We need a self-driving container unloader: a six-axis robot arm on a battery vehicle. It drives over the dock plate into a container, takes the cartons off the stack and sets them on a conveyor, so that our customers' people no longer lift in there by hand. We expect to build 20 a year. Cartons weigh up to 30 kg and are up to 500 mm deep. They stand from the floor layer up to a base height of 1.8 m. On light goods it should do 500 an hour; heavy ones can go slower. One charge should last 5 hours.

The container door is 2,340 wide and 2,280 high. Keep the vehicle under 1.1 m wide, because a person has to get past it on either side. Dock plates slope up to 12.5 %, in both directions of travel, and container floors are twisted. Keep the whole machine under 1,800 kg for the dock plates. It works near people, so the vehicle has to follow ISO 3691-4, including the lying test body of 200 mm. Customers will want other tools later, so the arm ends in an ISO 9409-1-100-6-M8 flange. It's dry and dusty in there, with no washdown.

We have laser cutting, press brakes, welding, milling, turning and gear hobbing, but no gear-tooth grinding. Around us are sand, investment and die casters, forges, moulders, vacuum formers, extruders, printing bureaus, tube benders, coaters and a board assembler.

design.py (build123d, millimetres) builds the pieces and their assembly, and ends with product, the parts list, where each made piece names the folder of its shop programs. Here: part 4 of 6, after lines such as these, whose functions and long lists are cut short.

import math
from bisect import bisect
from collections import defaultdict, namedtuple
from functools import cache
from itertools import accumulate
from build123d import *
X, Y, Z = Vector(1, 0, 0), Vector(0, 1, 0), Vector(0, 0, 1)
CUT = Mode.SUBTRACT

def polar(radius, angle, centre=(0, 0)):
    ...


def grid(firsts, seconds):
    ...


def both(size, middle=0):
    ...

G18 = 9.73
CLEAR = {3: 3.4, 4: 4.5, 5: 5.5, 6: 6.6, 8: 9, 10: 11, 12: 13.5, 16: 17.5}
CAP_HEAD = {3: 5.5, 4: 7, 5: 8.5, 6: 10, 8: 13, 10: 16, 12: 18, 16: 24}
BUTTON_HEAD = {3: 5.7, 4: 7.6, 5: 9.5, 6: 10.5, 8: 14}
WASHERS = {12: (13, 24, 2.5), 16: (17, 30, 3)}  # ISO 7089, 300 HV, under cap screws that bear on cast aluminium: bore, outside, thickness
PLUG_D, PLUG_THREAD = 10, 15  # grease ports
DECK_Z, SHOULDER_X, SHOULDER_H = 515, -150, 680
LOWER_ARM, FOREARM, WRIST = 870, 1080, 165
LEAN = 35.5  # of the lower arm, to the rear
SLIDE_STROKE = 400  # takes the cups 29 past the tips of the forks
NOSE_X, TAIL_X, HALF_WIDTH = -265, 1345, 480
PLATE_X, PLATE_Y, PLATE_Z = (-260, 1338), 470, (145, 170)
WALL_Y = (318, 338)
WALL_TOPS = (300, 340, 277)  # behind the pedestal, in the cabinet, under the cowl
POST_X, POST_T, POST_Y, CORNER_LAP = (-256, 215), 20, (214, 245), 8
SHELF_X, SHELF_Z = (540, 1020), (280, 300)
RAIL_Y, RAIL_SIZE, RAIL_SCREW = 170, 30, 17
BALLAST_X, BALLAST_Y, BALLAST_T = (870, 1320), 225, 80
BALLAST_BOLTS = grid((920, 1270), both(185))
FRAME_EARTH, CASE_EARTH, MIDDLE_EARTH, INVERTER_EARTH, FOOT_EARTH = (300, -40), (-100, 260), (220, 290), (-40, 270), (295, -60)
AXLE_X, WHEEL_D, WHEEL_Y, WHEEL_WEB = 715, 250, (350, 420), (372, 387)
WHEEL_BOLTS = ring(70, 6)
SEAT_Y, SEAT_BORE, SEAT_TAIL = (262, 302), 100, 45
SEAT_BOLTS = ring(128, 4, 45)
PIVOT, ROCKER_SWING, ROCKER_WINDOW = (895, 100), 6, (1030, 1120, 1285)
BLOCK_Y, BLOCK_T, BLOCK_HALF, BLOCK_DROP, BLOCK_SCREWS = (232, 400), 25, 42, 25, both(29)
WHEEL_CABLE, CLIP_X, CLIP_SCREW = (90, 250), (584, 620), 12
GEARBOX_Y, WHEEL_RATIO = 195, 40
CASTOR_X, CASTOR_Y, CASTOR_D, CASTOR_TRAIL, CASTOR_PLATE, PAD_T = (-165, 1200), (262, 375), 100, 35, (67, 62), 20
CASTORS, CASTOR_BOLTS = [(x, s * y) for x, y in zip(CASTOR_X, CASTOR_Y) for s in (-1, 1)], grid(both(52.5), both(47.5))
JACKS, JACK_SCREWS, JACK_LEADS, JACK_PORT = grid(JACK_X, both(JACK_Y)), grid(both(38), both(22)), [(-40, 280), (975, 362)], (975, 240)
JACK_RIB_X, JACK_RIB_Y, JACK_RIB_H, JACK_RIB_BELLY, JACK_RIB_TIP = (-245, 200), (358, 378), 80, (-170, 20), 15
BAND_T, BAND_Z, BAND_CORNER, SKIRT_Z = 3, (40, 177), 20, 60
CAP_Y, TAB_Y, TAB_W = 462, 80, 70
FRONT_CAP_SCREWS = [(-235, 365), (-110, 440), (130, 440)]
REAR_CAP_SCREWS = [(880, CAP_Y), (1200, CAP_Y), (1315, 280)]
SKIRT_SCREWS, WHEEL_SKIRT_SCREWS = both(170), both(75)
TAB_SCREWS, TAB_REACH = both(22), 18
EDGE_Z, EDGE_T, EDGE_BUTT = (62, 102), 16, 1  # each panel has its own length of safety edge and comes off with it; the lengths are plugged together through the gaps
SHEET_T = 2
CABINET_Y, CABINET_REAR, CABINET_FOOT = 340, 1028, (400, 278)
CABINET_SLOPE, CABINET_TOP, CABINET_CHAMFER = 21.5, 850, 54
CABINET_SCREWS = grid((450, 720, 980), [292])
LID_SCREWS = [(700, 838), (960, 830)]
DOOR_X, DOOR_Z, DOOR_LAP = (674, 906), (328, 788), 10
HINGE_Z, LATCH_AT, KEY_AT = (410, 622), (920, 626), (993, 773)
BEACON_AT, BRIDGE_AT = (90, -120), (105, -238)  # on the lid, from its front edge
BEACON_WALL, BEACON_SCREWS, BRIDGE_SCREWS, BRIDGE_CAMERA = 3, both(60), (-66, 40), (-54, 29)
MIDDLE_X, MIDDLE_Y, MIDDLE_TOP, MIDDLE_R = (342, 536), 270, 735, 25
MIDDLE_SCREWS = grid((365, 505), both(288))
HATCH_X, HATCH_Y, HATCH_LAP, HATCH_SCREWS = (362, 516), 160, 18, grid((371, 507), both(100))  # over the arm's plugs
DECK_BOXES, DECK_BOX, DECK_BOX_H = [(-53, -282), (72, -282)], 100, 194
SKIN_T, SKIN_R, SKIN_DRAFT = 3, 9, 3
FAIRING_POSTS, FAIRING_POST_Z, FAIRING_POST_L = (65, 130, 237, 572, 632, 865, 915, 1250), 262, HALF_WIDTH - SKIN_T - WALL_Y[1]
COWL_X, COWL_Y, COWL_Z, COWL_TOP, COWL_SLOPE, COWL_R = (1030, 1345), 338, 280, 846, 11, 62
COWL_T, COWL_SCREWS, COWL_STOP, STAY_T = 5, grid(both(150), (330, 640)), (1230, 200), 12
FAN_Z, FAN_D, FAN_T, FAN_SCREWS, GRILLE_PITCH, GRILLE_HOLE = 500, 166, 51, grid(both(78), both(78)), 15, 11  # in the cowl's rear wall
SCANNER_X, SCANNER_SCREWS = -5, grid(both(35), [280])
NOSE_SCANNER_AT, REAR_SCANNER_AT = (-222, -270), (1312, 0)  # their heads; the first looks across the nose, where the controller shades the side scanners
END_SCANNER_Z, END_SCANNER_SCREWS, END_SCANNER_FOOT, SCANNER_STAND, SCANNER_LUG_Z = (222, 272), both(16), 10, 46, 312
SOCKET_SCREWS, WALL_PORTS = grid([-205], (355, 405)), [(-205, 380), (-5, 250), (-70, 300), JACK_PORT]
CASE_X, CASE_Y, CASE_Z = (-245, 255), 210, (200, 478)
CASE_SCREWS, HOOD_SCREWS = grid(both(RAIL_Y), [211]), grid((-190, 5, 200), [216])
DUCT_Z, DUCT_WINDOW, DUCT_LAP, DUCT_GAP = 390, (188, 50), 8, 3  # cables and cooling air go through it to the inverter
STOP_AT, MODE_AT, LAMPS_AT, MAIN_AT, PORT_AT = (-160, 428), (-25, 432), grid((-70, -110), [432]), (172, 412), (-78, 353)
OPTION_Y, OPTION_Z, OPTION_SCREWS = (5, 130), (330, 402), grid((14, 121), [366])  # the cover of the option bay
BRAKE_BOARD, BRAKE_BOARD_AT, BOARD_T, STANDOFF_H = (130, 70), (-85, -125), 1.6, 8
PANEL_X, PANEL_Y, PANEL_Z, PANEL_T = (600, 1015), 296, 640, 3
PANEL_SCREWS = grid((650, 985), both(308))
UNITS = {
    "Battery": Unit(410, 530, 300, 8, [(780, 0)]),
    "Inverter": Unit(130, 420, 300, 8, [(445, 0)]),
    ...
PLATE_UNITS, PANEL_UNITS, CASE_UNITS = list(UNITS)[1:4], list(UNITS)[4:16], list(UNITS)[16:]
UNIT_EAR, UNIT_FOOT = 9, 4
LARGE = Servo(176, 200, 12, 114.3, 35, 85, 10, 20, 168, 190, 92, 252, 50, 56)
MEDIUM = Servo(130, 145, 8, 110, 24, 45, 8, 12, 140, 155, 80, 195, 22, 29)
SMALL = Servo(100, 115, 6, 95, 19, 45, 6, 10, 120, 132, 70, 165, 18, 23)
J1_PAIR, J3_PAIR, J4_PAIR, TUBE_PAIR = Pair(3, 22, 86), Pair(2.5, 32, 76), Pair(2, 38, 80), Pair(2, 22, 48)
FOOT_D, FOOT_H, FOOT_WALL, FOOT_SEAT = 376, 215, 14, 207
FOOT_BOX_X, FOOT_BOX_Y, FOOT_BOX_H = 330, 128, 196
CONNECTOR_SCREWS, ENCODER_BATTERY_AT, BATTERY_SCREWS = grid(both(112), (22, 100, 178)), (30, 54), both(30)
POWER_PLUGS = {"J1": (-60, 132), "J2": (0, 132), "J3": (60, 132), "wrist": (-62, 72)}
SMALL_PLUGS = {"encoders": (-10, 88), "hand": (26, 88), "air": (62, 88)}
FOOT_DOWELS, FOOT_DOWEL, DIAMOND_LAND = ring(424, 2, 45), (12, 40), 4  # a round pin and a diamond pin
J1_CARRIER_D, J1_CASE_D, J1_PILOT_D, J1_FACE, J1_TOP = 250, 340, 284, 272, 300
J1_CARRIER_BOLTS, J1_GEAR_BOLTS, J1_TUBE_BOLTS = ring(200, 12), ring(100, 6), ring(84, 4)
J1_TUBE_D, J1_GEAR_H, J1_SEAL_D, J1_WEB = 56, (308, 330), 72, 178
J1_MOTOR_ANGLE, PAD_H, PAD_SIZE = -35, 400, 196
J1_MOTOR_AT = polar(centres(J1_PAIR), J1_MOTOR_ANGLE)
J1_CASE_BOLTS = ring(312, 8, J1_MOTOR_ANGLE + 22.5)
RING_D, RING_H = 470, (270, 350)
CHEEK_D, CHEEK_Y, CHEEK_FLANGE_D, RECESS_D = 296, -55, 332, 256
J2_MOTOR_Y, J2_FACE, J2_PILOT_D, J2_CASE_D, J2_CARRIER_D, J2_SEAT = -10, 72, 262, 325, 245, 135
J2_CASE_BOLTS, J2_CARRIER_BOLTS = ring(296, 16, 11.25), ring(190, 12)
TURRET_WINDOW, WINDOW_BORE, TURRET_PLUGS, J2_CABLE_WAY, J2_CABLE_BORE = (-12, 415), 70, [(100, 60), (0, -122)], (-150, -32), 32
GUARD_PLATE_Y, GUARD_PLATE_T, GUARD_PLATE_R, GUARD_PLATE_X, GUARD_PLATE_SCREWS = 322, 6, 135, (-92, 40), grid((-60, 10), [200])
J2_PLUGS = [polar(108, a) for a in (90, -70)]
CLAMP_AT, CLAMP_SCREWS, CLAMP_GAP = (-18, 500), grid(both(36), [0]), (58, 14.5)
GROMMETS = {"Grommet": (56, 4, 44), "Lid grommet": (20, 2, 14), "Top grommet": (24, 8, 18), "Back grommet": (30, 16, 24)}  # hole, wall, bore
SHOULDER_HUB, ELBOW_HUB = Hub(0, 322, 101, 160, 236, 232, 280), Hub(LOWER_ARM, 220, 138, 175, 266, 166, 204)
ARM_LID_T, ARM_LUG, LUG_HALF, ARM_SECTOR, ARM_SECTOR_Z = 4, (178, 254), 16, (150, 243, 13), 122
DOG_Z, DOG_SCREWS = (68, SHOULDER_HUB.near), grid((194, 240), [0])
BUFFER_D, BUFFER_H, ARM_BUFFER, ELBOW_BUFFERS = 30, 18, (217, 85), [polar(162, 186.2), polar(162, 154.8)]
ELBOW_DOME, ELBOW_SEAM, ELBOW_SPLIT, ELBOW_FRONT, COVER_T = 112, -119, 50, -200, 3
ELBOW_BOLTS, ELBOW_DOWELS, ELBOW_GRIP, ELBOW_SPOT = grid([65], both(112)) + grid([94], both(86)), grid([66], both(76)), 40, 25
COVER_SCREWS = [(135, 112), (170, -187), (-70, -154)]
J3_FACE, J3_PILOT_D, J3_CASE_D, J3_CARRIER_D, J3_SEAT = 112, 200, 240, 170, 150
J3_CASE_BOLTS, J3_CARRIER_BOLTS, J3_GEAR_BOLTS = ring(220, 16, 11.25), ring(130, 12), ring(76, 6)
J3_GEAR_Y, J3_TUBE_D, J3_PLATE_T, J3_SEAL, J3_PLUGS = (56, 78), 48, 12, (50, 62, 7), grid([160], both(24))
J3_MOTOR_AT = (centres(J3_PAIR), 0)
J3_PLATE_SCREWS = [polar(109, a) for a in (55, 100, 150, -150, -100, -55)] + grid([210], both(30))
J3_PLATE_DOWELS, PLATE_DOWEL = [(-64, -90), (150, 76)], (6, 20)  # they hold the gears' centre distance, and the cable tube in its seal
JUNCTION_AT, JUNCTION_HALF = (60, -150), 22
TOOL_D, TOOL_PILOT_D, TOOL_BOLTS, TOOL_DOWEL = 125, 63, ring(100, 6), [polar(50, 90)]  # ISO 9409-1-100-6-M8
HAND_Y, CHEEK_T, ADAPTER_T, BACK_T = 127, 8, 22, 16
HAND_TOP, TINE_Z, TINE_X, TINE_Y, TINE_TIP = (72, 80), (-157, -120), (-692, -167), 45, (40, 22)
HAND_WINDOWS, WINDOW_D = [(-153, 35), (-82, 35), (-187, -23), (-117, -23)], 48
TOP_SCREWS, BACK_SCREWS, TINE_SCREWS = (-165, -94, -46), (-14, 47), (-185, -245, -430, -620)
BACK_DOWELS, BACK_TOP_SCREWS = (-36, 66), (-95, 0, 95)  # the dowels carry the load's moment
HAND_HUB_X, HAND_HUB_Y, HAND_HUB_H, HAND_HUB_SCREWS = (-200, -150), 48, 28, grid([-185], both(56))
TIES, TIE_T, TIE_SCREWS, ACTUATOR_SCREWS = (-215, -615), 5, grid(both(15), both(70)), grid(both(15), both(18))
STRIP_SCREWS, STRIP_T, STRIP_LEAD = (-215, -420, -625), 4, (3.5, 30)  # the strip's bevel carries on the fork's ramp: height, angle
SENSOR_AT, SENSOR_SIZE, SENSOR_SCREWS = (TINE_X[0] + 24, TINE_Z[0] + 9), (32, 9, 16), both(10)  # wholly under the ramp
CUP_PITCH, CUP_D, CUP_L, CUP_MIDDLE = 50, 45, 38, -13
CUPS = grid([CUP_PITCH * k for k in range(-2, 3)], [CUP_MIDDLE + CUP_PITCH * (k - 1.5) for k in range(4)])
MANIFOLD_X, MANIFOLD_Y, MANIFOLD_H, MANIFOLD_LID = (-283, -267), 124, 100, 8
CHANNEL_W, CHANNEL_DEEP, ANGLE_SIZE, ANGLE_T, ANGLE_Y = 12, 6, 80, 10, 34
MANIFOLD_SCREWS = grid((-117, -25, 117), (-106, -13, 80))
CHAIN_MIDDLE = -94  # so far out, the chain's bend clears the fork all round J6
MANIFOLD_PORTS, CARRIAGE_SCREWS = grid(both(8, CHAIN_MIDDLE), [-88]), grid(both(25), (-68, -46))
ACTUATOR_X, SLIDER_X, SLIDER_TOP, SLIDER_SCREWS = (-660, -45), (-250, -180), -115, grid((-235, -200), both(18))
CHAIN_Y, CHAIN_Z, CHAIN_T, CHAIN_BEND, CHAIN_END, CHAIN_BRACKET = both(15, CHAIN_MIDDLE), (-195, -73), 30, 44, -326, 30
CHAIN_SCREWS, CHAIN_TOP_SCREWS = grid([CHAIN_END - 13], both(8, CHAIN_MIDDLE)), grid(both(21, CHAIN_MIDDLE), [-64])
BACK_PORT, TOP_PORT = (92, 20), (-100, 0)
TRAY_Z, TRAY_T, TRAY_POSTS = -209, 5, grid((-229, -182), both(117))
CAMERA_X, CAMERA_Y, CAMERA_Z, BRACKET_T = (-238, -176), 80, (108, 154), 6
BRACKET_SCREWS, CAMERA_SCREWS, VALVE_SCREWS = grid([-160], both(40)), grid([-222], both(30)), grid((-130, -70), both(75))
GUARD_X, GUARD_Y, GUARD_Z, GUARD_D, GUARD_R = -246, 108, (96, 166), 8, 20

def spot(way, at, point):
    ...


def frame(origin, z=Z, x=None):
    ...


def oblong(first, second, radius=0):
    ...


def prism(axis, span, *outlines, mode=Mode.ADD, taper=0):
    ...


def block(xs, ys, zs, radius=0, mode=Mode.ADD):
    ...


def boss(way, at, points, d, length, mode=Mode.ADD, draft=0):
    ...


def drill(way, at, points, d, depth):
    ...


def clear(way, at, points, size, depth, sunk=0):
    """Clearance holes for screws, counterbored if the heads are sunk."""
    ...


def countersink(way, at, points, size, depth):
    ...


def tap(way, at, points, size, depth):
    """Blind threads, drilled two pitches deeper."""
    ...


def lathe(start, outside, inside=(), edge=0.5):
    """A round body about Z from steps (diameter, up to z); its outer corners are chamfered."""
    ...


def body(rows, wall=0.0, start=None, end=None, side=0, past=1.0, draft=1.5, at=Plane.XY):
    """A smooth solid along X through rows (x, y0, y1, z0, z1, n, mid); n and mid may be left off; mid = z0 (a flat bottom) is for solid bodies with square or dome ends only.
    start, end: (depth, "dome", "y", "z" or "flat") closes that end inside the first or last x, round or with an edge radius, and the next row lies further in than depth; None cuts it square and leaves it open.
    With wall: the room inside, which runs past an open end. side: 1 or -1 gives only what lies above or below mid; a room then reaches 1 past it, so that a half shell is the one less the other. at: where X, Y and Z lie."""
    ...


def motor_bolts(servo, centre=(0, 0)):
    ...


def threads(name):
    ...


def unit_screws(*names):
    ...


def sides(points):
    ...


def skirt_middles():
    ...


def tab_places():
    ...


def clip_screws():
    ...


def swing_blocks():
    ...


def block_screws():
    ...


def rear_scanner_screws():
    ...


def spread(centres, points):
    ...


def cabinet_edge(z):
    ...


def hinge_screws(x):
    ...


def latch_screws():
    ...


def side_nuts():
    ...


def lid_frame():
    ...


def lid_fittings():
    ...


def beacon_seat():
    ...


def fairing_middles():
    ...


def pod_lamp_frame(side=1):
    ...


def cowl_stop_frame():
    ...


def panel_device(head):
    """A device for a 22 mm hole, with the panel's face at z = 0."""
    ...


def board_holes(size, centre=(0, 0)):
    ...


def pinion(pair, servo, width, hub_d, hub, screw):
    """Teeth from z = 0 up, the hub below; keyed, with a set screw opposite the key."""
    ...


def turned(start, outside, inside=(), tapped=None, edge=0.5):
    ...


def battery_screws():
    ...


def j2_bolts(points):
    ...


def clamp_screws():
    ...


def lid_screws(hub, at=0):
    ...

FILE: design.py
def make_hand_plug():
    with BuildPart() as plug:
        add(panel_device([(30, 2)]))
        block(both(30), both(36), (0, 6), 4)
        boss(Z, 6, grid(both(24), both(30)), BUTTON_HEAD[4], 2)
        block(both(24), both(24), (6, 34), 8)
        boss(-Y, -20, [(0, 20)], 24, 22)
    return plug.part


# Hand: the tool flange lies at x = 0

def make_hand_adapter():
    with BuildPart() as adapter:
        lathe(-5, [(TOOL_PILOT_D - 0.04, 0), (TOOL_D, ADAPTER_T)], [(56, ADAPTER_T)])
        clear(Z, 0, TOOL_BOLTS, 8, ADAPTER_T)
        drill(Z, 0, TOOL_DOWEL, 8, 11)
    return adapter.part


def make_back_plate():
    back = -ADAPTER_T
    with BuildPart() as plate:
        prism(X, (back - BACK_T, back), oblong(both(HAND_Y), (-58, HAND_TOP[1] + 5)))
        clear(-X, back, grid(BACK_TOP_SCREWS, [sum(HAND_TOP) / 2]), 4, BACK_T)
        clear(-X, back, TOOL_BOLTS, 8, BACK_T)
        drill(-X, back, [BACK_PORT], GROMMETS["Back grommet"][0], BACK_T)
        for way in (Y, -Y):
            tap(way, -way.Y * HAND_Y, grid([back - BACK_T / 2], BACK_SCREWS), 6, 14)
            drill(way, -way.Y * HAND_Y, grid([back - BACK_T / 2], BACK_DOWELS), 8, 14)
    return plate.part


def make_top_plate():
    t = HAND_TOP[1] - HAND_TOP[0]
    with BuildPart() as plate:
        block((-207, -ADAPTER_T - BACK_T), both(HAND_Y), HAND_TOP)
        drill(Z, HAND_TOP[0], BRACKET_SCREWS, 5, t)
        drill(Z, HAND_TOP[0], VALVE_SCREWS + HAND_HUB_SCREWS, 4, t)
        tap(-X, -ADAPTER_T - BACK_T, grid(BACK_TOP_SCREWS, [sum(HAND_TOP) / 2]), 4, 11)
        drill(Z, HAND_TOP[0], [TOP_PORT], GROMMETS["Top grommet"][0], t)
        for way in (Y, -Y):
            tap(way, -way.Y * HAND_Y, grid(TOP_SCREWS, [sum(HAND_TOP) / 2]), 4, 10)
    return plate.part


def hand_cheek(way):
    """A side plate with the outer face of its fork; the screws are sunk from the outside."""
    (low, high), (tip_x, heel), (run, drop), back, top, face = TINE_Z, TINE_X, TINE_TIP, -ADAPTER_T, HAND_TOP[1] + 5, -way.Y * CHEEK_T
    with BuildPart() as cheek:
        prism(Y, (0, face), [(back, top, 3), (-207, top, 6), (-264, -15, 20), (-264, high, 6), (tip_x + run, high), (tip_x, high - drop), (tip_x, low, 3), (heel, low), (heel, -135, 6), (-92, -135, 10), (back, -51, 10)])
        drill(way, face, HAND_WINDOWS, WINDOW_D, CHEEK_T)
        drill(way, face, grid([back - BACK_T / 2], BACK_DOWELS), 8, CHEEK_T)
        clear(way, face, grid(TOP_SCREWS, [sum(HAND_TOP) / 2]), 4, CHEEK_T)
        countersink(way, face, grid([back - BACK_T / 2], BACK_SCREWS) + grid(TINE_SCREWS, [sum(TINE_Z) / 2]), 6, CHEEK_T)
    return cheek.part


def make_left_cheek():
    return hand_cheek(Y)


def make_right_cheek():
    return hand_cheek(-Y)


def tine_middle():
    return (TINE_Y + HAND_Y) / 2


def tine_pockets():
    return [(-575, -450), (-410, -275)]


def sensor_screws():
    return spread([SENSOR_AT], grid(SENSOR_SCREWS, [0]))


def make_tine():
    """About its middle; drilled alike on both sides, so that it serves left and right."""
    (low, high), (tip_x, heel), (run, drop), half = TINE_Z, TINE_X, TINE_TIP, (HAND_Y - TINE_Y) / 2
    with BuildPart() as tine:
        prism(Y, both(half), [(heel, high), (tip_x + run, high), (tip_x, high - drop), (tip_x, low), (heel, low)])
        prism(Z, (low, high - 8), *(oblong(span, both(half - 8), 10) for span in tine_pockets()), mode=CUT)
        for way in (Y, -Y):
            tap(way, -way.Y * half, grid(TINE_SCREWS, [(low + high) / 2]), 6, 14)
            tap(way, -way.Y * half, sensor_screws(), 3, 8)
        under = {(x + p, abs(q) - tine_middle()) for x in TIES for p, q in TIE_SCREWS} | {(x, abs(y) - tine_middle()) for x, y in TRAY_POSTS}
        tap(Z, low, sides(sorted(under)), 5, 12.5)
        tap(-Z, high, grid(STRIP_SCREWS, [0]), 4, 9)
    return tine.part


def make_wear_strip():
    start, half, (rise, angle) = TINE_X[0] + TINE_TIP[0], (HAND_Y - TINE_Y) / 2 - 3, STRIP_LEAD
    with BuildPart() as strip:
        block((start, TINE_X[1]), both(half), (0, STRIP_T), 4)
        prism(Y, both(half), [(start, STRIP_T - rise), (start + rise / math.tan(math.radians(angle)), STRIP_T), (start, STRIP_T)], mode=CUT)
        countersink(-Z, STRIP_T, grid(STRIP_SCREWS, [0]), 4, STRIP_T)
    return strip.part


def make_tip_sensor():
    length, width, height = SENSOR_SIZE
    with BuildPart() as sensor:
        prism(Y, (0, width), oblong(both(length / 2), both(height / 2), 2))
        clear(Y, 0, grid(SENSOR_SCREWS, [0]), 3, width)
    return sensor.part


def make_fork_tie():
    with BuildPart() as tie:
        block(both(27), both(86), (-TIE_T, 0), 5)
        clear(-Z, 0, TIE_SCREWS + ACTUATOR_SCREWS, 5, TIE_T)
    return tie.part


def make_actuator_body():
    low, rear = TINE_Z[0], ACTUATOR_X[1]
    with BuildPart() as actuator:
        block(ACTUATOR_X, both(32), (low, low + 30))
        block((SLIDER_X[0] - SLIDE_STROKE, SLIDER_X[1]), both(10.1), (low + 18, low + 30), mode=CUT)
        block((rear - 85, rear), both(36), (low + 8, low + 52), 6)
        block((rear - 80, rear - 20), both(30), (low + 52, low + 160), 8)
        threads("Actuator body")
    return actuator.part


def make_actuator_slider():
    low = TINE_Z[0]
    with BuildPart() as slider:
        block(SLIDER_X, both(30), (low + 30.1, SLIDER_TOP), 3)
        block(SLIDER_X, both(10), (low + 18.1, low + 31))
        threads("Actuator slider")
    return slider.part


def make_carriage_angle():
    back, leg, t = MANIFOLD_X[1] + MANIFOLD_LID, ANGLE_SIZE, ANGLE_T
    with BuildPart() as angle:
        prism(Y, both(ANGLE_Y), [(back + p, SLIDER_TOP + q) for p, q in ((0, 0), (leg, 0), (leg, t), (t, t), (t, leg), (0, leg))])
        clear(Z, SLIDER_TOP, SLIDER_SCREWS, 5, t)
        clear(X, back, CARRIAGE_SCREWS, 5, t)
    return angle.part


def manifold_outline():
    return oblong(both(MANIFOLD_Y), both(MANIFOLD_H, CUP_MIDDLE), 4)


def manifold_chambers():
    """A channel behind each column of cups, and one along the lowest row that joins them to the ports; every screw of the lid lies over a sealed land."""
    r, (left, low), (right, high) = CHANNEL_W / 2, min(CUPS), max(CUPS)
    return [oblong(both(r, y), (low - r, high + r), r) for y in sorted({y for y, _ in CUPS})] + [oblong((left - r, right + r), both(r, low), r)]


def make_manifold():
    front, back = MANIFOLD_X
    with BuildPart() as manifold:
        prism(X, MANIFOLD_X, manifold_outline())
        for chamber in manifold_chambers():
            prism(X, (back - CHANNEL_DEEP, back), chamber, mode=CUT)
        drill(X, front, CUPS, G18, back - front - CHANNEL_DEEP)
        tap(-X, back, MANIFOLD_SCREWS, 4, 10)
    return manifold.part


def make_manifold_lid():
    back = MANIFOLD_X[1]
    with BuildPart() as lid:
        prism(X, (back, back + MANIFOLD_LID), manifold_outline())
        countersink(-X, back + MANIFOLD_LID, MANIFOLD_SCREWS, 4, MANIFOLD_LID)
        drill(X, back, CARRIAGE_SCREWS + CHAIN_TOP_SCREWS, 5, MANIFOLD_LID)
        drill(X, back, MANIFOLD_PORTS, G18, MANIFOLD_LID)
    return lid.part


def make_suction_cup():
    r, fold = CUP_D / 2, CUP_D / 2 - 6
    with BuildPart() as cup:
        with BuildSketch(Plane.XZ):
            Polygon((2, -8), (G18 / 2, -8), (G18 / 2, 0), (11, 0), (11, 7), (r - 2, 11), (r - 2, 14), (fold, 17), (r - 1, 21), (r - 1, 24), (fold, 27), (r, CUP_L - 3), (r, CUP_L), (r - 2, CUP_L), (fold - 4, 28), (2, 26), align=None)
        revolve(axis=Axis.Z)
    return cup.part


def make_hose_fitting():
    return turned(-5.5, [(G18, 0), (15, 16)], [(5, 4), (8, 16)])


def make_vacuum_valve():
    with BuildPart() as valve:
        block((-140, -60), both(20), (-4, 0), 3)
        block((-122, -78), both(20), (-62, -4), 3)
        clear(-Z, 0, sorted({(x, 0) for x, _ in VALVE_SCREWS}), 4, 4)
    return valve.part


def make_hand_hub():
    with BuildPart() as hub:
        block(HAND_HUB_X, both(HAND_HUB_Y), (-HAND_HUB_H, 0), 3)
        block(both(8, HAND_HUB_SCREWS[0][0]), both(HAND_HUB_Y + 15), (-4, 0), 3)
        clear(-Z, 0, HAND_HUB_SCREWS, 4, 4)
    return hub.part


def chain_run(inset):
    (low, top), start = CHAIN_Z, MANIFOLD_X[1] + MANIFOLD_LID + CHAIN_BRACKET + 0.1
    radius, near, far = (top - low) / 2, inset, CHAIN_T - inset
    return [(start, top - near), (CHAIN_BEND + radius - near, top - near, radius - near), (CHAIN_BEND + radius - near, low + near, radius - near), (CHAIN_END, low + near),
            (CHAIN_END, low + far), (CHAIN_BEND + radius - far, low + far, radius - far), (CHAIN_BEND + radius - far, top - far, radius - far), (start, top - far)]


def make_energy_chain():  # one body with the slide home, without its links
    with BuildPart() as chain:
        prism(Y, CHAIN_Y, chain_run(0))
        prism(Y, (CHAIN_Y[0] + 4, CHAIN_Y[1] - 4), chain_run(4), mode=CUT)
        block((CHAIN_END - 22, CHAIN_END + 20), CHAIN_Y, (TRAY_Z, CHAIN_Z[0] + 1))
        clear(Z, TRAY_Z, CHAIN_SCREWS, 5, CHAIN_Z[0] + 1 - TRAY_Z)
    return chain.part

def make_chain_bracket():
    top, back = CHAIN_Z[1], MANIFOLD_X[1] + MANIFOLD_LID
    with BuildPart() as bracket:
        block((back, back + CHAIN_BRACKET), both(20, CHAIN_MIDDLE), (top - CHAIN_T, top))
        block((back, back + 4), both(27, CHAIN_MIDDLE), (top - 1, top + 17))
        block((back, back + CHAIN_BRACKET), both(16.5, CHAIN_MIDDLE), (top - CHAIN_T + 4, top - 4), mode=CUT)
        clear(X, back, CHAIN_TOP_SCREWS, 5, 4)
    return bracket.part


def make_chain_tray():
    with BuildPart() as tray:
        prism(Z, (TRAY_Z - TRAY_T, TRAY_Z), [(-354, -130, 8), (-150, -130, 20), (-120, -116, 20), (76, -116, 8), (76, -72, 8), (-120, -72, 30), (-168, 130, 8), (-300, 130, 8), (-354, -40, 20)])
        clear(-Z, TRAY_Z, TRAY_POSTS + CHAIN_SCREWS, 5, TRAY_T)
    return tray.part


def make_tray_post():
    return turned(0, [(12, TINE_Z[0] - TRAY_Z)], [(CLEAR[5], TINE_Z[0] - TRAY_Z)], edge=0)


def make_camera_bracket():
    with BuildPart() as bracket:
        prism(Z, (HAND_TOP[1], HAND_TOP[1] + BRACKET_T), oblong((GUARD_X - 10, -146), both(84), 6))
        clear(Z, HAND_TOP[1], BRACKET_SCREWS + CAMERA_SCREWS, 5, BRACKET_T)
        drill(Z, HAND_TOP[1], grid([GUARD_X], both(GUARD_Y - 2 * GUARD_R + 4)), GUARD_D + 0.2, BRACKET_T)
    return bracket.part


def make_camera():
    (front, back), (low, top) = CAMERA_X, CAMERA_Z
    with BuildPart() as camera:
        block(CAMERA_X, both(CAMERA_Y), CAMERA_Z, 5)
        block((front + 4, back - 20), both(42), (HAND_TOP[1] + BRACKET_T, low), 4)
        drill(X, front, camera_windows(), 22, 3)
        boss(-Y, -CAMERA_Y, grid([back - 14], both(11, (low + top) / 2)), 17, 24)
        threads("Camera")
    return camera.part


def camera_windows():
    return grid((-48, 0, 48), [sum(CAMERA_Z) / 2])


def make_camera_window():
    return turned(0, [(22, 2)], edge=0)


def guard_path():
    """The rod's centre line (y, z): up from the bracket, round the camera's face and down again."""
    foot, (low, top) = GUARD_Y - 2 * GUARD_R + 4, GUARD_Z
    half = [(foot, HAND_TOP[1]), (foot, low + 2), (GUARD_Y, low + 2), (GUARD_Y, top)]
    return half + [(-y, z) for y, z in half[::-1]]


def make_camera_guard():
    with BuildPart() as guard:
        with BuildLine(Plane.YZ) as path:
            FilletPolyline(*guard_path(), radius=GUARD_R / 2)
        with BuildSketch(Plane((0, *guard_path()[0]), z_dir=Z)):
            Circle(GUARD_D / 2)
        sweep(path=path.line)
    return guard.part


# Screws: the face that bears on the work lies at z = 0

@cache
def make_screw(kind, size, length):
    socket = {"Screw": (size, 0.8), "Button screw": (0.55 * size, 0.6), "Tapping screw": (0.7 * size, 0.5)}.get(kind, (0, 0.5))
    r, lead, head = size / 2, min(0.12 * size, 0.6), socket[0]
    shank = [(0, -length), (r - lead, -length), (r, lead - length)]
    if kind == "Screw":
        top = [(r, 0), (CAP_HEAD[size] / 2, 0), (CAP_HEAD[size] / 2, 0.9 * head), (CAP_HEAD[size] / 2 - 0.1 * head, head)]
    elif kind == "Sunk screw":
        top = [(r, -0.62 * size), (1.12 * size, 0)]
    elif kind == "Set screw":
        top = [(r, 0)]
    else:
        rim = BUTTON_HEAD.get(size, 2 * size) / 2
        top = [(r, 0), (rim, 0), (rim, 0.15 * head), (0.85 * rim, 0.55 * head), (0.42 * rim, head)]
    with BuildPart() as screw:
        with BuildSketch(Plane.XZ):
            Polygon(*shank, *top, (0, head), align=None)
        revolve(axis=Axis.Z)
        with BuildSketch(Plane.XY.offset(head)):
            RegularPolygon(socket[1] * r, 6, major_radius=False)
        extrude(amount=-0.45 * size, mode=CUT)
    return screw.part



ALONG_ARM = Vector(math.sin(math.radians(LEAN)), 0, math.cos(math.radians(LEAN)))
J1_AT = Z * DECK_Z
J2_AT = J1_AT + X * SHOULDER_X + Z * SHOULDER_H
J3_AT = J2_AT + ALONG_ARM * LOWER_ARM
WRIST_AT = J3_AT - X * FOREARM
FLANGE_AT = WRIST_AT - X * WRIST
HERE, OVER = Location(), Rot(180, 0, 0)
KEY_UP = 90  # of the wrist's drive tubes


def aim(way, at=0, point=(0, 0), angle=0):
    """A place with its z along way and its x at an angle across it."""
    return frame(spot(way, at, point), way, spot(way, 0, polar(1, angle)))


def meshing(pair, toward, turned_to=0):
    """The angle of a pinion that lies toward an angle from its wheel."""
    return toward + 180 + 180 / pair.pinion - (turned_to - toward) * pair.wheel / pair.pinion


# Assembly: where each copy goes, on which body, from where, and how it is joined

PLACES, BODIES, JOINS, SCREWS = defaultdict(list), defaultdict(list), [], {}


class Bench:
    """A group that is built aside; places and ways are given in its own frame."""

    def __init__(self, name, body, at=HERE):
        self.name, self.body, self.at, self.steps = name, body, at, []

    def aside(self, name, at=HERE, body=None):
        return Bench(name, body or self.body, self.at * at)

    def copy(self, piece, place=HERE, body=None):
        PLACES[piece].append(self.at * place)
        BODIES[body or self.body].append(f"{piece}-{len(PLACES[piece])}")
        return BODIES[body or self.body][-1]

    def step(self, copies, *moves, **words):
        """The moves lead from the place outward."""
        moves = [(self.at * Pos(move)).position - self.at.position for move in moves]
        if len(moves) == 1:
            words.update({"from": listed(moves[0].normalized()), "travel": round(moves[0].length)})
        elif moves:
            words["path"] = [listed(move) for move in moves]
        self.steps.append({"put": copies, **words})

    def put(self, piece, place=HERE, *moves, body=None, **joins):
        copy = self.copy(piece, place, body)
        self.step([copy], *moves)
        JOINS.extend([copy, other, how] for how, others in joins.items() for other in others)
        return copy

    def several(self, piece, places, *moves, body=None, **joins):
        copies = [self.copy(piece, place, body) for place in places]
        self.step(copies, *moves)
        JOINS.extend([copy, other, how] for copy in copies for how, others in joins.items() for other in others)
        return copies

    def unit(self, parts, *moves):
        """The parts (piece, place, body) of one bought unit."""
        copies = [self.copy(*part) for part in parts]
        self.step(copies, *moves)
        return copies

    def take(self, group, *moves):
        self.steps.append({"group": group.name, "steps": group.steps})
        self.step([f"@{group.name}"], *moves)

    def screws(self, size, length, way, at, points, kind="Screw", body=None, singly=False, beyond=()):
        name = f"{kind} {'M' * (kind != 'Tapping screw')}{size}x{length}"
        SCREWS[name] = kind, size, length
        for lot in ([p] for p in points) if singly else [points]:
            self.several(name, [frame(spot(way, at, p), -way) for p in lot], -way * (length + 2 * size + 50 * singly), *beyond, body=body)

    def buttons(self, *where, **body):
        self.screws(*where, kind="Button screw", **body)

    def sunk(self, *where, **body):
        self.screws(*where, kind="Sunk screw", **body)

    def on_washers(self, size, length, way, at, points, **words):
        self.several(f"Washer M{size}", [frame(spot(way, at, p), -way) for p in points], -way * 70)
        self.screws(size, length, way, at - sum(way) * WASHERS[size][2], points, **words)

    def plugs(self, way, at, points):
        """Grease plugs, set in sealant."""
        self.screws(PLUG_D, 10, way, at, points, "Set screw")

    def set_screw(self, place, size, length, bore, z, body):
        """It bears on the shaft opposite the key."""
        hub = self.aside("hub", place, body)
        hub.screws(size, length, X, -bore / 2 - length, [(0, z)], "Set screw")
        self.steps += hub.steps

    def nuts(self, size, way, at, points, sheet, body=None):
        """Self-clinching nuts on the face of a sheet that looks this way."""
        self.several("Clinch nut" if size == 5 else "Small clinch nut", [frame(spot(way, at, p), way) for p in points], way * 12, body=body, press=[sheet])

    def device(self, piece, place, wall, *then, nut="Panel nut"):
        """A panel device and its nut."""
        out = Plane(place).z_dir
        self.put(piece, place, out * 50)
        self.put(nut, place * Pos(0, 0, -wall - 6), -out * 30, *then)

    def bearing(self, size, place, move, outer, inner):
        """outer, inner: the body and the copy that each ring is pressed into."""
        rings = self.unit([(f"Bearing {size} outer", place, outer[0]), (f"Bearing {size} inner", place, inner[0])], move)
        JOINS.extend([copy, seat, "press"] for copy, (_, seat) in zip(rings, (outer, inner)) if seat)
        return rings[1]

    def cased(self, names, at, length):
        for name in names:
            unit = UNITS[name]
            self.several(name, [Pos(x, y, at) for x, y in unit.at], Z * 500)
            self.screws(unit.screw, length, -Z, at + UNIT_FOOT, unit_screws(name))

    def board(self, piece, size, place, sheet):
        """A circuit board on standoffs; the sheet's far face lies at the place."""
        mount = self.aside("mount", place)
        mount.several("Standoff", [Pos(*at) for at in board_holes(size)], -Z * 20, press=[sheet])
        mount.put(piece, Pos(0, 0, STANDOFF_H), Z * 40)
        mount.buttons(3, 6, -Z, STANDOFF_H + BOARD_T, board_holes(size))
        self.steps += mount.steps

    def motor(self, kind, servo, joint, way, at, centre, plug, key, pinion=None, screw=20):
        """pinion: the piece, its place in the rotor's frame, the size and length of its set screw and where that lies."""
        motor, rotor_at = self.aside(f"{joint} motor"), aim(way, at, centre, key)
        motor.unit([(f"{kind} stator", aim(way, at, centre, plug)), (f"{kind} rotor", rotor_at, f"{joint} rotor")])
        if pinion:
            piece, place, size, length, z = pinion
            motor.put(piece, rotor_at * place, way * 120, body=f"{joint} rotor")
            motor.set_screw(rotor_at * place, size, length, servo.shaft, z, f"{joint} rotor")
        self.take(motor, -way * 150)
        self.screws(servo.bolt, screw, way, at - servo.flange * sum(way), motor_bolts(servo, centre))


def listed(vector):
    return [round(v, 4) + 0 for v in vector]


def last(piece):
    return f"{piece}-{len(PLACES[piece])}"


def drive_frame(side):
    return Pos(AXLE_X, 0, WHEEL_D / 2) * Rot(0, 0, 180 * (side == "left"))


def build_frame(shop):
    floor = PLATE_Z[1]
    plate = shop.put("Main plate")
    shop.several("Jack rib", [Pos(0, y, 0) for y in (JACK_RIB_Y[0], -JACK_RIB_Y[1])], -Z * 100, weld=[plate])
    shop.several("Controller rail", [Pos(0, y, floor) for y in both(RAIL_Y)], Z * 60, weld=[plate])
    walls = shop.several("Frame wall", [Pos(0, y, 0) for y in (WALL_Y[0], -WALL_Y[1])], Z * 350, weld=[plate])
    front, rear = (Pos(x + POST_T / 2, 0, 0) for x in POST_X)
    posts = [shop.put("Pedestal post", rear * Rot(0, 0, turn), Z * 350, weld=[plate, wall]) for turn, wall in zip((0, 180), walls)]
    posts += [shop.put("Pedestal corner", front * Pos(0, y, 0), -X * 40, weld=[wall]) for y, wall in zip((0, -POST_Y[0] - WALL_Y[0] - CORNER_LAP), walls)]
    shop.put("Shelf", HERE, Z * 250, weld=walls)
    deck = shop.put("Deck", Pos(J1_AT), Z * 60, weld=walls + posts)
    shop.several("Cowl stay", [Pos(0, y, 0) for y in sorted({y for y, _ in COWL_SCREWS})], Z * 60, weld=[plate])
    for piece, at in zip(("Foot dowel", "Diamond pin"), FOOT_DOWELS):
        shop.put(piece, frame((*at, DECK_Z - FOOT_DOWEL[1] / 2), Z, Vector(at)), Z * 40, press=[deck])
    shop.screws(6, 12, -Z, floor, [FRAME_EARTH])
    shop.several("Cable clip", [Pos(x, s * WHEEL_CABLE[0], SHELF_Z[0]) * Rot(0, 0, 90 - 90 * s) for x in CLIP_X for s in (1, -1)], -Z * 50)
    shop.screws(5, 50, Z, WHEEL_CABLE[1] - 10, clip_screws())
    shop.put("Ballast", Pos(0, 0, PLATE_Z[0]), -Z * 100)
    shop.screws(16, 100, Z, PLATE_Z[0] - BALLAST_T, BALLAST_BOLTS)


def build_castor(bench, k):
    x, y = CASTORS[k - 1]
    top = Pos(x, y, PLATE_Z[0])
    bench.unit([("Castor plate", top), ("Castor fork", top, f"castor {k}"), ("Castor wheel", frame((x + CASTOR_TRAIL, y, CASTOR_D / 2), Y), f"castor wheel {k}")], -Z * 160)
    bench.screws(10, 25, Z, PLATE_Z[0] - 8, spread([(x, y)], CASTOR_BOLTS))


def build_pivot(bench, name, place, move):
    bearing = bench.aside(name, place, "chassis")
    bearing.put("Pivot bush", aim(Y), Y * 40, press=[bearing.put("Pivot block")])
    bench.take(bearing, move)


def build_running_gear(shop):
    swing, pivot = shop.aside("swing axle", body="swing axle"), Pos(CASTOR_X[0], 0, PIVOT[1])
    beam = swing.put("Swing axle", pivot)
    for s, at in zip((-1, 1), CASTORS):
        swing.put("Castor pad", Pos(*at, PLATE_Z[0]) * Rot(0, 0, 90 - 90 * s), Y * s * 30, weld=[beam])
    swing.put("Axle pin", pivot * aim(X), X * 100, press=[beam])
    for k, (x, way) in enumerate(zip(swing_blocks(), (-X, X)), 1):
        build_castor(swing, k)
        build_pivot(swing, f"axle block {k}", Pos(x, 0, PIVOT[1]) * Rot(0, 0, 90), way * 40)
    shop.take(swing, -Z * 300)
    for side, s, k in (("right", 1, 4), ("left", -1, 3)):
        rocker, out, axle = shop.aside(f"{side} rocker", body=f"{side} rocker"), Y * s, aim(Y)
        seat = rocker.put("Drive seat", Pos(AXLE_X, -sum(SEAT_Y) * (s < 0), WHEEL_D / 2))
        rocker.put("Castor pad", Pos(*CASTORS[k - 1], PLATE_Z[0]) * Rot(0, 0, 90 - 90 * s), out * 30, weld=[seat])
        rocker.put("Rocker pin", aim(out, 0, PIVOT), out * 90, press=[seat])
        build_castor(rocker, k)
        drive = rocker.aside("drive", drive_frame(side))
        drive.unit([("Wheel gearbox case", axle), ("Wheel gearbox output", axle, f"{side} wheel"), ("Wheel gearbox input", axle, f"{side} wheel rotor")], -Y * 140)
        drive.screws(8, 55, -Y, SEAT_Y[1], SEAT_BOLTS)
        drive.motor("Wheel", SMALL, f"{side} wheel", Y, GEARBOX_Y, (0, 0), 90, 0)
        drive.put("Drive wheel", axle, Y * 60, body=f"{side} wheel")
        drive.screws(10, 35, -Y, WHEEL_WEB[1], WHEEL_BOLTS, body=f"{side} wheel")
        rocker.steps += drive.steps
        for end, y, way in zip(("inner", "outer"), BLOCK_Y, (-out, out)):
            build_pivot(rocker, f"{side} {end} block", Pos(spot(Y, s * (y + BLOCK_T / 2), PIVOT)), way * 40)
        shop.take(rocker, -Z * 300)
    shop.screws(10, 90, Z, PIVOT[1] - BLOCK_DROP, block_screws())
    for k, (x, y) in enumerate(JACKS, 1):
        top = Pos(x, y, PLATE_Z[0]) * Rot(0, 0, 180 * (x > AXLE_X))
        shop.unit([("Jack case", top), ("Jack foot", top, f"jack {k}")], -Z * 160)
    shop.screws(8, 30, Z, PLATE_Z[0] - 12, spread(JACKS, JACK_SCREWS))


def build_bumpers(shop):
    floor, top = PLATE_Z[1], PLATE_Z[1] + BAND_T
    (front_tab, _), (rear_tab, _) = tab_places()
    for side, s, flip in (("Right", 1, HERE), ("Left", -1, OVER)):
        band_place, edge_place = (Pos(0, 0, z) * flip * Pos(0, 0, -z) for z in ((SKIRT_Z + BAND_Z[1]) / 2, sum(EDGE_Z) / 2))
        for end, piece, place, x, out, screws in (("Front", f"{side} front bumper", HERE, front_tab, -1, FRONT_CAP_SCREWS), ("Rear", "Rear bumper", band_place, rear_tab, 1, REAR_CAP_SCREWS)):
            bumper = shop.aside(f"{side} {end} bumper".lower())
            wall = bumper.put(piece, place)
            bumper.put(f"{end} cap", Pos(0, 0, floor + BAND_T / 2) * flip, Z * 30, weld=[wall])
            bumper.put("Bumper tab", Pos(x, s * TAB_Y, floor) * Rot(0, 0, 180 * (out > 0)), Z * 30, weld=[wall])
            if end == "Rear":
                bumper.put("Safety edge", edge_place, (X + Y * s) * 30, glue=[wall])
            shop.take(bumper, X * out * 560)
            shop.buttons(5, 12, -Z, top, [(p, s * q) for p, q in screws + grid([x], [TAB_Y + q for q in TAB_SCREWS])])
        for kind, x, screws in zip(("Side", "Wheel"), skirt_middles(), (SKIRT_SCREWS, WHEEL_SKIRT_SCREWS)):
            panel = shop.aside(f"{side} {kind} skirt".lower(), Pos(x, 0, 0) * Rot(0, 0, 90 - 90 * s))
            panel.put(f"{kind} edge", HERE, Y * 30, glue=[panel.put(f"{kind} skirt")])
            shop.take(panel, Y * s * 60)
            shop.buttons(5, 12, -Z, top, [(x + p, s * CAP_Y) for p in screws])


def build_controller(shop):
    case, floor = shop.aside("controller"), CASE_Z[0]
    tray = case.put("Controller tray")
    for flip in (HERE, OVER):
        case.put("Duct half", Pos(0, 0, DUCT_Z) * flip, X * 30, weld=[tray])
    case.put("Edge trim", Pos(CASE_X[1], 0, DUCT_Z) * Rot(0, 0, 180), -X * 20)
    case.nuts(5, X, CASE_X[0] + SHEET_T, CASE_SCREWS, tray)
    case.nuts(5, -X, CASE_X[1] - SHEET_T, [*CASE_SCREWS, CASE_EARTH], tray)
    case.nuts(4, -Z, floor, unit_screws(*CASE_UNITS), tray)
    case.nuts(4, X, CASE_X[0] + SHEET_T, OPTION_SCREWS, tray)
    for way in (Y, -Y):
        case.nuts(4, way, -way.Y * (CASE_Y - 2 * SHEET_T), HOOD_SCREWS, tray)
    case.screws(5, 8, -X, CASE_X[1], [CASE_EARTH])
    case.board("Brake board", BRAKE_BOARD, Pos(*BRAKE_BOARD_AT, floor), tray)
    case.cased(CASE_UNITS, floor + SHEET_T, 10)
    for piece, at in (("Stop button", STOP_AT), ("Key switch", MODE_AT), *(("Pilot lamp", at) for at in LAMPS_AT), ("Main switch", MAIN_AT), ("Service port", PORT_AT)):
        case.device(piece, aim(-X, CASE_X[0], at, 180), SHEET_T, Z * 160)
    case.put("Option cover", HERE, -X * 30)
    case.buttons(4, 8, X, CASE_X[0] - SHEET_T, OPTION_SCREWS)
    case.put("Controller hood", HERE, Z * 290)
    for way in (Y, -Y):
        case.buttons(4, 8, way, -way.Y * CASE_Y, HOOD_SCREWS)
    shop.take(case, -X * 630)
    for way, end in zip((-X, X), CASE_X):
        for y in both(RAIL_Y):
            shop.put("Controller tab", Pos(end, y, 0) * Rot(0, 0, 90 - 90 * way.X), way * 30, Y * math.copysign(70, y), Z * 400)
        shop.buttons(5, 12, -way, end + way.X * BAND_T, CASE_SCREWS + grid(both(RAIL_Y), [PLATE_Z[1] + RAIL_SCREW]))


def build_sensors(shop):
    floor = PLATE_Z[1]
    for s in (1, -1):
        shop.put("Scanner", Pos(SCANNER_X, s * WALL_Y[1], 0) * Rot(0, 0, 90 - 90 * s), Y * s * 160)
        shop.screws(5, 30, Y * s, s * WALL_Y[0], [(SCANNER_X + x, z) for x, z in SCANNER_SCREWS])
    shop.put("Charging socket", Pos(0, WALL_Y[1], 0), Y * 160)
    shop.screws(5, 20, -Y, WALL_Y[1] + 8, SOCKET_SCREWS)
    shop.put("Nose scanner", Pos(*NOSE_SCANNER_AT) * Rot(0, 0, 180), X * 60, Z * 30, Y * 270, -X * 200)
    shop.screws(5, 20, -X, POST_X[0] + POST_T + END_SCANNER_FOOT, grid([NOSE_SCANNER_AT[1] + y for y in END_SCANNER_SCREWS], [SCANNER_LUG_Z]), beyond=(Y * 270, -X * 200))
    shop.put("Rear scanner", Pos(*REAR_SCANNER_AT), Z * 150)
    shop.screws(5, 20, -Z, floor + END_SCANNER_FOOT, rear_scanner_screws())


def build_electrics(shop):
    shop.cased(PLATE_UNITS, PLATE_Z[1], 20)
    shop.cased(["Battery"], SHELF_Z[1], 20)
    panel = shop.aside("electrical panel")
    panel.nuts(5, -Z, PANEL_Z - PANEL_T, unit_screws(*PANEL_UNITS), panel.put("Electrical panel"))
    panel.cased(PANEL_UNITS, PANEL_Z, 10)
    shop.take(panel, Z * 340)
    shop.buttons(5, 12, -Z, SHELF_Z[1] + PANEL_T, PANEL_SCREWS)


def build_cabinet(shop):
    middle = shop.aside("middle cover")
    cover = middle.put("Middle cover")
    middle.nuts(5, X, MIDDLE_X[0] + SHEET_T, [MIDDLE_EARTH], middle.put("Middle front", Pos(MIDDLE_X[0], 0, 0), -X * 30, weld=[cover]))
    middle.screws(5, 8, X, MIDDLE_X[0], [MIDDLE_EARTH])
    middle.nuts(4, -Z, MIDDLE_TOP - SHEET_T, HATCH_SCREWS, cover)
    middle.put("Edge trim", Pos(MIDDLE_X[0], 0, DUCT_Z), X * 20)
    middle.put("Lid grommet", aim(X, MIDDLE_X[0], INVERTER_EARTH), X * 20)
    shop.take(middle, Z * 620)
    shop.buttons(5, 12, -Z, PLATE_Z[1] + SHEET_T, MIDDLE_SCREWS)
    cabinet = shop.aside("cabinet")
    x, z = cabinet_edge(WALL_TOPS[0] + 4)
    slope = Pos(x, 0, z) * Rot(0, CABINET_SLOPE - 90, 0)
    front = cabinet.put("Cabinet front", slope * Pos(0, 0, CABINET_CHAMFER * math.sqrt(0.5)))
    for side, s, flip in (("Right", 1, HERE), ("Left", -1, OVER)):
        out, door = Y * s, cabinet.aside(f"{side} door".lower(), body=f"{side} door".lower())
        cabinet.nuts(4, -out, s * (CABINET_Y - SHEET_T), side_nuts(), cabinet.put(f"{side} cabinet side", HERE, out * 60, weld=[front]))
        cabinet.device("Key switch", aim(out, s * CABINET_Y, KEY_AT), SHEET_T, X * 80)
        door.nuts(4, -out, s * CABINET_Y, hinge_screws(DOOR_X[0] + 20), door.put("Door", Pos(0, s * CABINET_Y - SHEET_T * (s < 0), 0)))
        cabinet.take(door, out * 30)
        for z in HINGE_Z:
            at = Pos(DOOR_X[0], s * CABINET_Y, z) * flip
            cabinet.unit([("Hinge frame leaf", at), ("Hinge door leaf", at, door.body)], out * 30)
        cabinet.buttons(4, 8, -out, s * (CABINET_Y + 3), hinge_screws(DOOR_X[0] - 16))
        cabinet.buttons(4, 8, -out, s * (CABINET_Y + SHEET_T + 3), hinge_screws(DOOR_X[0] + 20), body=door.body)
        at = Pos(LATCH_AT[0], s * CABINET_Y, LATCH_AT[1]) * flip
        cabinet.unit([("Door latch", at), ("Latch bar", at, f"{side} latch".lower())], out * 30)
        cabinet.buttons(4, 10, -out, s * (CABINET_Y + 5), latch_screws())
    shop.take(cabinet, Z * 560)
    for s in (1, -1):
        shop.buttons(5, 12, -Y * s, s * CABINET_Y, CABINET_SCREWS)


def build_lid(shop):
    lid = shop.aside("lid", lid_frame())
    lid.nuts(4, -Z, -SHEET_T, sum(lid_fittings(), []), lid.put("Cabinet lid"))
    lid.several("Lid grommet", [Pos(*at, -SHEET_T) for at in (BEACON_AT, BRIDGE_AT)], Z * 20)
    beacon = lid.aside("beacon", Pos(*BEACON_AT))
    beacon.put("Beacon base")
    beacon.unit([("Beacon body", beacon_seat()), ("Beacon lens", beacon_seat())], Plane(beacon_seat()).z_dir * 50)
    beacon.put("Panel nut", beacon_seat() * Pos(0, 0, -BEACON_WALL - 6), Plane(beacon_seat()).z_dir * -60)
    lid.take(beacon, Z * 30)
    lid.buttons(4, 10, -Z, 4, lid_fittings()[0])
    lid.put("Roof bridge", Pos(*BRIDGE_AT), Z * 30)
    lid.buttons(4, 8, -Z, SHEET_T, lid_fittings()[1])
    lid.device("Roof camera", Pos(*BRIDGE_AT) * aim(-Y, BRIDGE_CAMERA[0], (0, BRIDGE_CAMERA[1])), SHEET_T, -X * 120)
    shop.take(lid, Z * 150)
    for s in (1, -1):
        shop.buttons(4, 8, -Y * s, s * (CABINET_Y + SHEET_T), LID_SCREWS)


def build_skin(shop):
    shop.put("Middle hatch", Pos(0, 0, MIDDLE_TOP), Z * 30)
    shop.buttons(4, 8, -Z, MIDDLE_TOP + SHEET_T, HATCH_SCREWS)
    cowl = shop.aside("cowl")
    cowl.put("Cowl")
    cowl.device("Stop button", cowl_stop_frame(), COWL_T, -X * 200)
    cowl.put("Cowl fan", Pos(COWL_X[1] - COWL_T, 0, FAN_Z), -X * 320)
    cowl.buttons(5, 16, -X, COWL_X[1], spread([(0, FAN_Z)], FAN_SCREWS))
    shop.take(cowl, X * 340)
    shop.buttons(5, 12, -X, COWL_X[1], COWL_SCREWS)
    posts = grid(FAIRING_POSTS, [FAIRING_POST_Z])
    for side, s in (("Right", 1), ("Left", -1)):
        out = Y * s
        shop.several("Fairing post", [aim(out, s * WALL_Y[1], at) for at in posts], out * 170)
        pod = shop.aside(f"{side} pod".lower())
        pod.put(f"{side} pod")
        pod.device("Corner lamp", pod_lamp_frame(s), SKIN_T, -out * 120)
        shop.take(pod, out * 170)
        for piece, x in zip(("Sill fairing" if s > 0 else "Left sill fairing", "Wheel fairing"), fairing_middles()):
            shop.put(piece, Pos(x, 0, 0) * Rot(0, 0, 90 - 90 * s), out * 170)
        shop.put(f"{side} rear fairing", HERE, out * 170)
        shop.buttons(6, 12, -out, s * HALF_WIDTH, posts)
    for k, (x, y) in enumerate(DECK_BOXES, 1):
        box = shop.aside(f"deck box {k}", Pos(x, y, DECK_Z))
        tube = box.put("Deck box")
        box.put("Deck box floor", HERE, -Z * 20, weld=[tube])
        shop.take(box, Z * 30)
        shop.screws(6, 12, -Z, DECK_Z + BAND_T, [(x + p, y) for p in both(25)])
        shop.put("Deck box cap", Pos(x, y, DECK_Z + DECK_BOX_H), Z * 30, press=[tube])


def build_base(arm):
    """The turret with J1 and the foot."""
    turret = arm.put("Turret")
    arm.plugs(-Z, RING_H[1], TURRET_PLUGS)
    arm.plugs(Y, J2_MOTOR_Y, j2_bolts(J2_PLUGS))
    arm.put("J1 lip seal", Pos(0, 0, J1_GEAR_H[1] + 6), -Z * 90, press=[turret])
    arm.put("Window sleeve", aim(Y, 0, TURRET_WINDOW), Y * 40, press=[turret])
    arm.put("Column sleeve", Pos(*J2_CABLE_WAY, SHOULDER_H - RECESS_D / 2 - 22), Z * 40, press=[turret])
    reducer = arm.aside("J1 reducer")
    reducer.unit([("J1 reducer case", HERE), ("J1 reducer carrier", HERE, "chassis"), ("J1 reducer input", HERE, "J1 input")])
    reducer.step([reducer.copy("J1 O-ring", Pos(0, 0, J1_FACE + 10))], Z * 40)
    reducer.put("J1 gear", Pos(0, 0, J1_GEAR_H[0]), Z * 30, body="J1 input")
    reducer.screws(6, 22, -Z, J1_GEAR_H[1] - 10, J1_GEAR_BOLTS, body="J1 input")
    arm.take(reducer, -Z * 80)
    arm.screws(12, 60, Z, FOOT_H + 17, J1_CASE_BOLTS)
    arm.motor("Slew", LARGE, "J1", -Z, PAD_H, J1_MOTOR_AT, 0, meshing(J1_PAIR, J1_MOTOR_ANGLE), ("J1 pinion", Pos(0, 0, PAD_H - J1_GEAR_H[1]), 8, 10, -25), 35)
    foot = arm.aside("foot", body="chassis")
    foot.put("Foot")
    foot.screws(6, 12, Z, 0, [FOOT_EARTH])
    plate = foot.aside("connector plate", Pos(FOOT_BOX_X, 0, 0))
    plate.put("Connector plate")
    for name, at in POWER_PLUGS.items():
        plate.device("Wrist plug" if name == "wrist" else "Motor plug", aim(X, BAND_T, at), BAND_T, nut="Power nut")
    for name, at in SMALL_PLUGS.items():
        plate.device("Hose union" if name == "air" else "Port plug", aim(X, BAND_T, at), BAND_T)
    plate.put("Encoder battery", Pos(0, *ENCODER_BATTERY_AT), -X * 50)
    plate.buttons(4, 10, -X, BAND_T, battery_screws())
    foot.take(plate, X * 50)
    foot.buttons(5, 12, -X, FOOT_BOX_X + BAND_T, CONNECTOR_SCREWS)
    arm.take(foot, -Z * 40)
    arm.screws(12, 50, Z, J1_WEB, J1_CARRIER_BOLTS, body="chassis")
    arm.put("J1 cable tube", HERE, -Z * 370, body="chassis")
    arm.screws(6, 20, Z, J1_WEB - 8, J1_TUBE_BOLTS, body="chassis")

def build_shoulder(arm):
    axis = (SHOULDER_X, SHOULDER_H)
    on_turret, on_arm = aim(Y, 0, axis), aim(Y, 0, axis, 90 - LEAN)
    reducer = arm.aside("J2 reducer")
    reducer.unit([("J2 reducer case", on_turret), ("J2 reducer carrier", on_arm, "lower arm"), ("J2 reducer input", on_turret, "J2 rotor")])
    reducer.put("J2 O-ring", aim(Y, J2_FACE - 10, axis), -Y * 60)
    arm.take(reducer, Y * 170)
    arm.screws(10, 35, -Y, 87, j2_bolts(J2_CASE_BOLTS))
    arm.motor("Large", LARGE, "J2", Y, J2_MOTOR_Y, axis, 180, 0, screw=35)
    arm.screws(8, 35, -Y, J2_MOTOR_Y + LARGE.reach + 17, [axis], body="J2 rotor")
    link = arm.aside("lower arm", on_arm, "lower arm")
    link.put("Lower arm")
    link.put("Stop dog", HERE, -Z * 40)
    link.screws(10, 40, Z, DOG_Z[0] + 11, DOG_SCREWS)
    for way in (Y, -Y):
        link.put("Buffer", aim(way, way.Y * LUG_HALF, ARM_BUFFER), way * 30)
    arm.take(link, Y * 120)
    hubs = arm.aside("hubs", on_arm, "lower arm")
    hubs.on_washers(16, 55, -Z, SHOULDER_HUB.web, J2_CARRIER_BOLTS)
    hubs.take(build_elbow(Bench("elbow", "elbow", Pos(J3_AT))), -Z * 80)
    hubs.on_washers(12, 50, -Z, ELBOW_HUB.web, [(LOWER_ARM + p, q) for p, q in J3_CARRIER_BOLTS])
    lid = hubs.aside("shoulder lid", Pos(0, 0, SHOULDER_HUB.far))
    lid.put("Shoulder lid")
    lid.put("Grommet", HERE, Z * 20)
    hubs.take(lid, Z * 40)
    hubs.put("Elbow lid", Pos(LOWER_ARM, 0, ELBOW_HUB.far), Z * 40)
    for hub in (SHOULDER_HUB, ELBOW_HUB):
        hubs.buttons(5, 12, -Z, hub.far + ARM_LID_T, lid_screws(hub, hub.at))
    arm.steps += hubs.steps
    arm.put("Harness guard", HERE, Y * 120)
    arm.screws(8, 20, -Z, RING_H[1] + GUARD_PLATE_T, GUARD_PLATE_SCREWS)
    arm.put("Cable clamp", Pos(spot(Y, GUARD_PLATE_Y, CLAMP_AT)), -X * 200)
    arm.buttons(5, 16, -Y, GUARD_PLATE_Y + GUARD_PLATE_T, clamp_screws())


def build_elbow(elbow):
    housing, near = elbow.put("Elbow housing"), ELBOW_SPLIT - J3_PLATE_T
    elbow.plugs(-Y, J3_FACE - 4, J3_PLUGS)
    reducer = elbow.aside("J3 reducer")
    reducer.unit([("J3 reducer case", aim(Y)), ("J3 reducer carrier", aim(Y, angle=90 - LEAN), "lower arm"), ("J3 reducer input", aim(Y), "J3 input")])
    reducer.put("J3 lip seal", aim(Y, J3_SEAT - J3_SEAL[2]), Y * 20, body="lower arm", press=[last("J3 reducer carrier")])
    reducer.put("J3 O-ring", aim(Y, J3_FACE - 10), -Y * 50)
    reducer.put("J3 gear", aim(-Y, J3_GEAR_Y[1]), -Y * 30, body="J3 input")
    reducer.screws(6, 22, Y, J3_GEAR_Y[0] + 10, J3_GEAR_BOLTS, body="J3 input")
    elbow.take(reducer, Y * 80)
    elbow.screws(8, 30, -Y, 125, J3_CASE_BOLTS)
    elbow.several("Plate dowel", [aim(Y, ELBOW_SPLIT - PLATE_DOWEL[1] / 2, at) for at in J3_PLATE_DOWELS], -Y * 30, press=[housing])
    plate = elbow.aside("J3 motor plate")
    carrier = plate.put("J3 motor plate")
    plate.put("J3 cable tube", aim(Y), Y * 30, press=[carrier])
    elbow.take(plate, -Y * 140)
    elbow.sunk(6, 25, Y, near, J3_PLATE_SCREWS)
    elbow.motor("Elbow", MEDIUM, "J3", Y, near, J3_MOTOR_AT, -90, meshing(J3_PAIR, 0), ("J3 pinion", Pos(0, 0, J3_GEAR_Y[0] - near), 6, 10, -6.5))
    elbow.put("Junction block", Pos(JUNCTION_AT[0], ELBOW_SPLIT, JUNCTION_AT[1]), -Y * 230)
    elbow.screws(5, 12, Y, ELBOW_SPLIT - 4, grid(both(30, JUNCTION_AT[0]), [JUNCTION_AT[1]]))
    for piece, at in zip(("Dowel", "Small diamond pin"), ELBOW_DOWELS):
        elbow.put(piece, frame(spot(X, ELBOW_SEAM + 10, at), -X, Z), -X * 30, press=[housing])
    elbow.take(build_gear_case(elbow.aside("forearm drive")), -X * 200)
    elbow.on_washers(12, 70, X, ELBOW_SEAM - ELBOW_GRIP, ELBOW_BOLTS, singly=True)
    elbow.put("Elbow cover", HERE, -Y * 260)
    elbow.screws(3.5, 19, -Y, ELBOW_SPLIT + 8, COVER_SCREWS, "Tapping screw", singly=True)
    return elbow
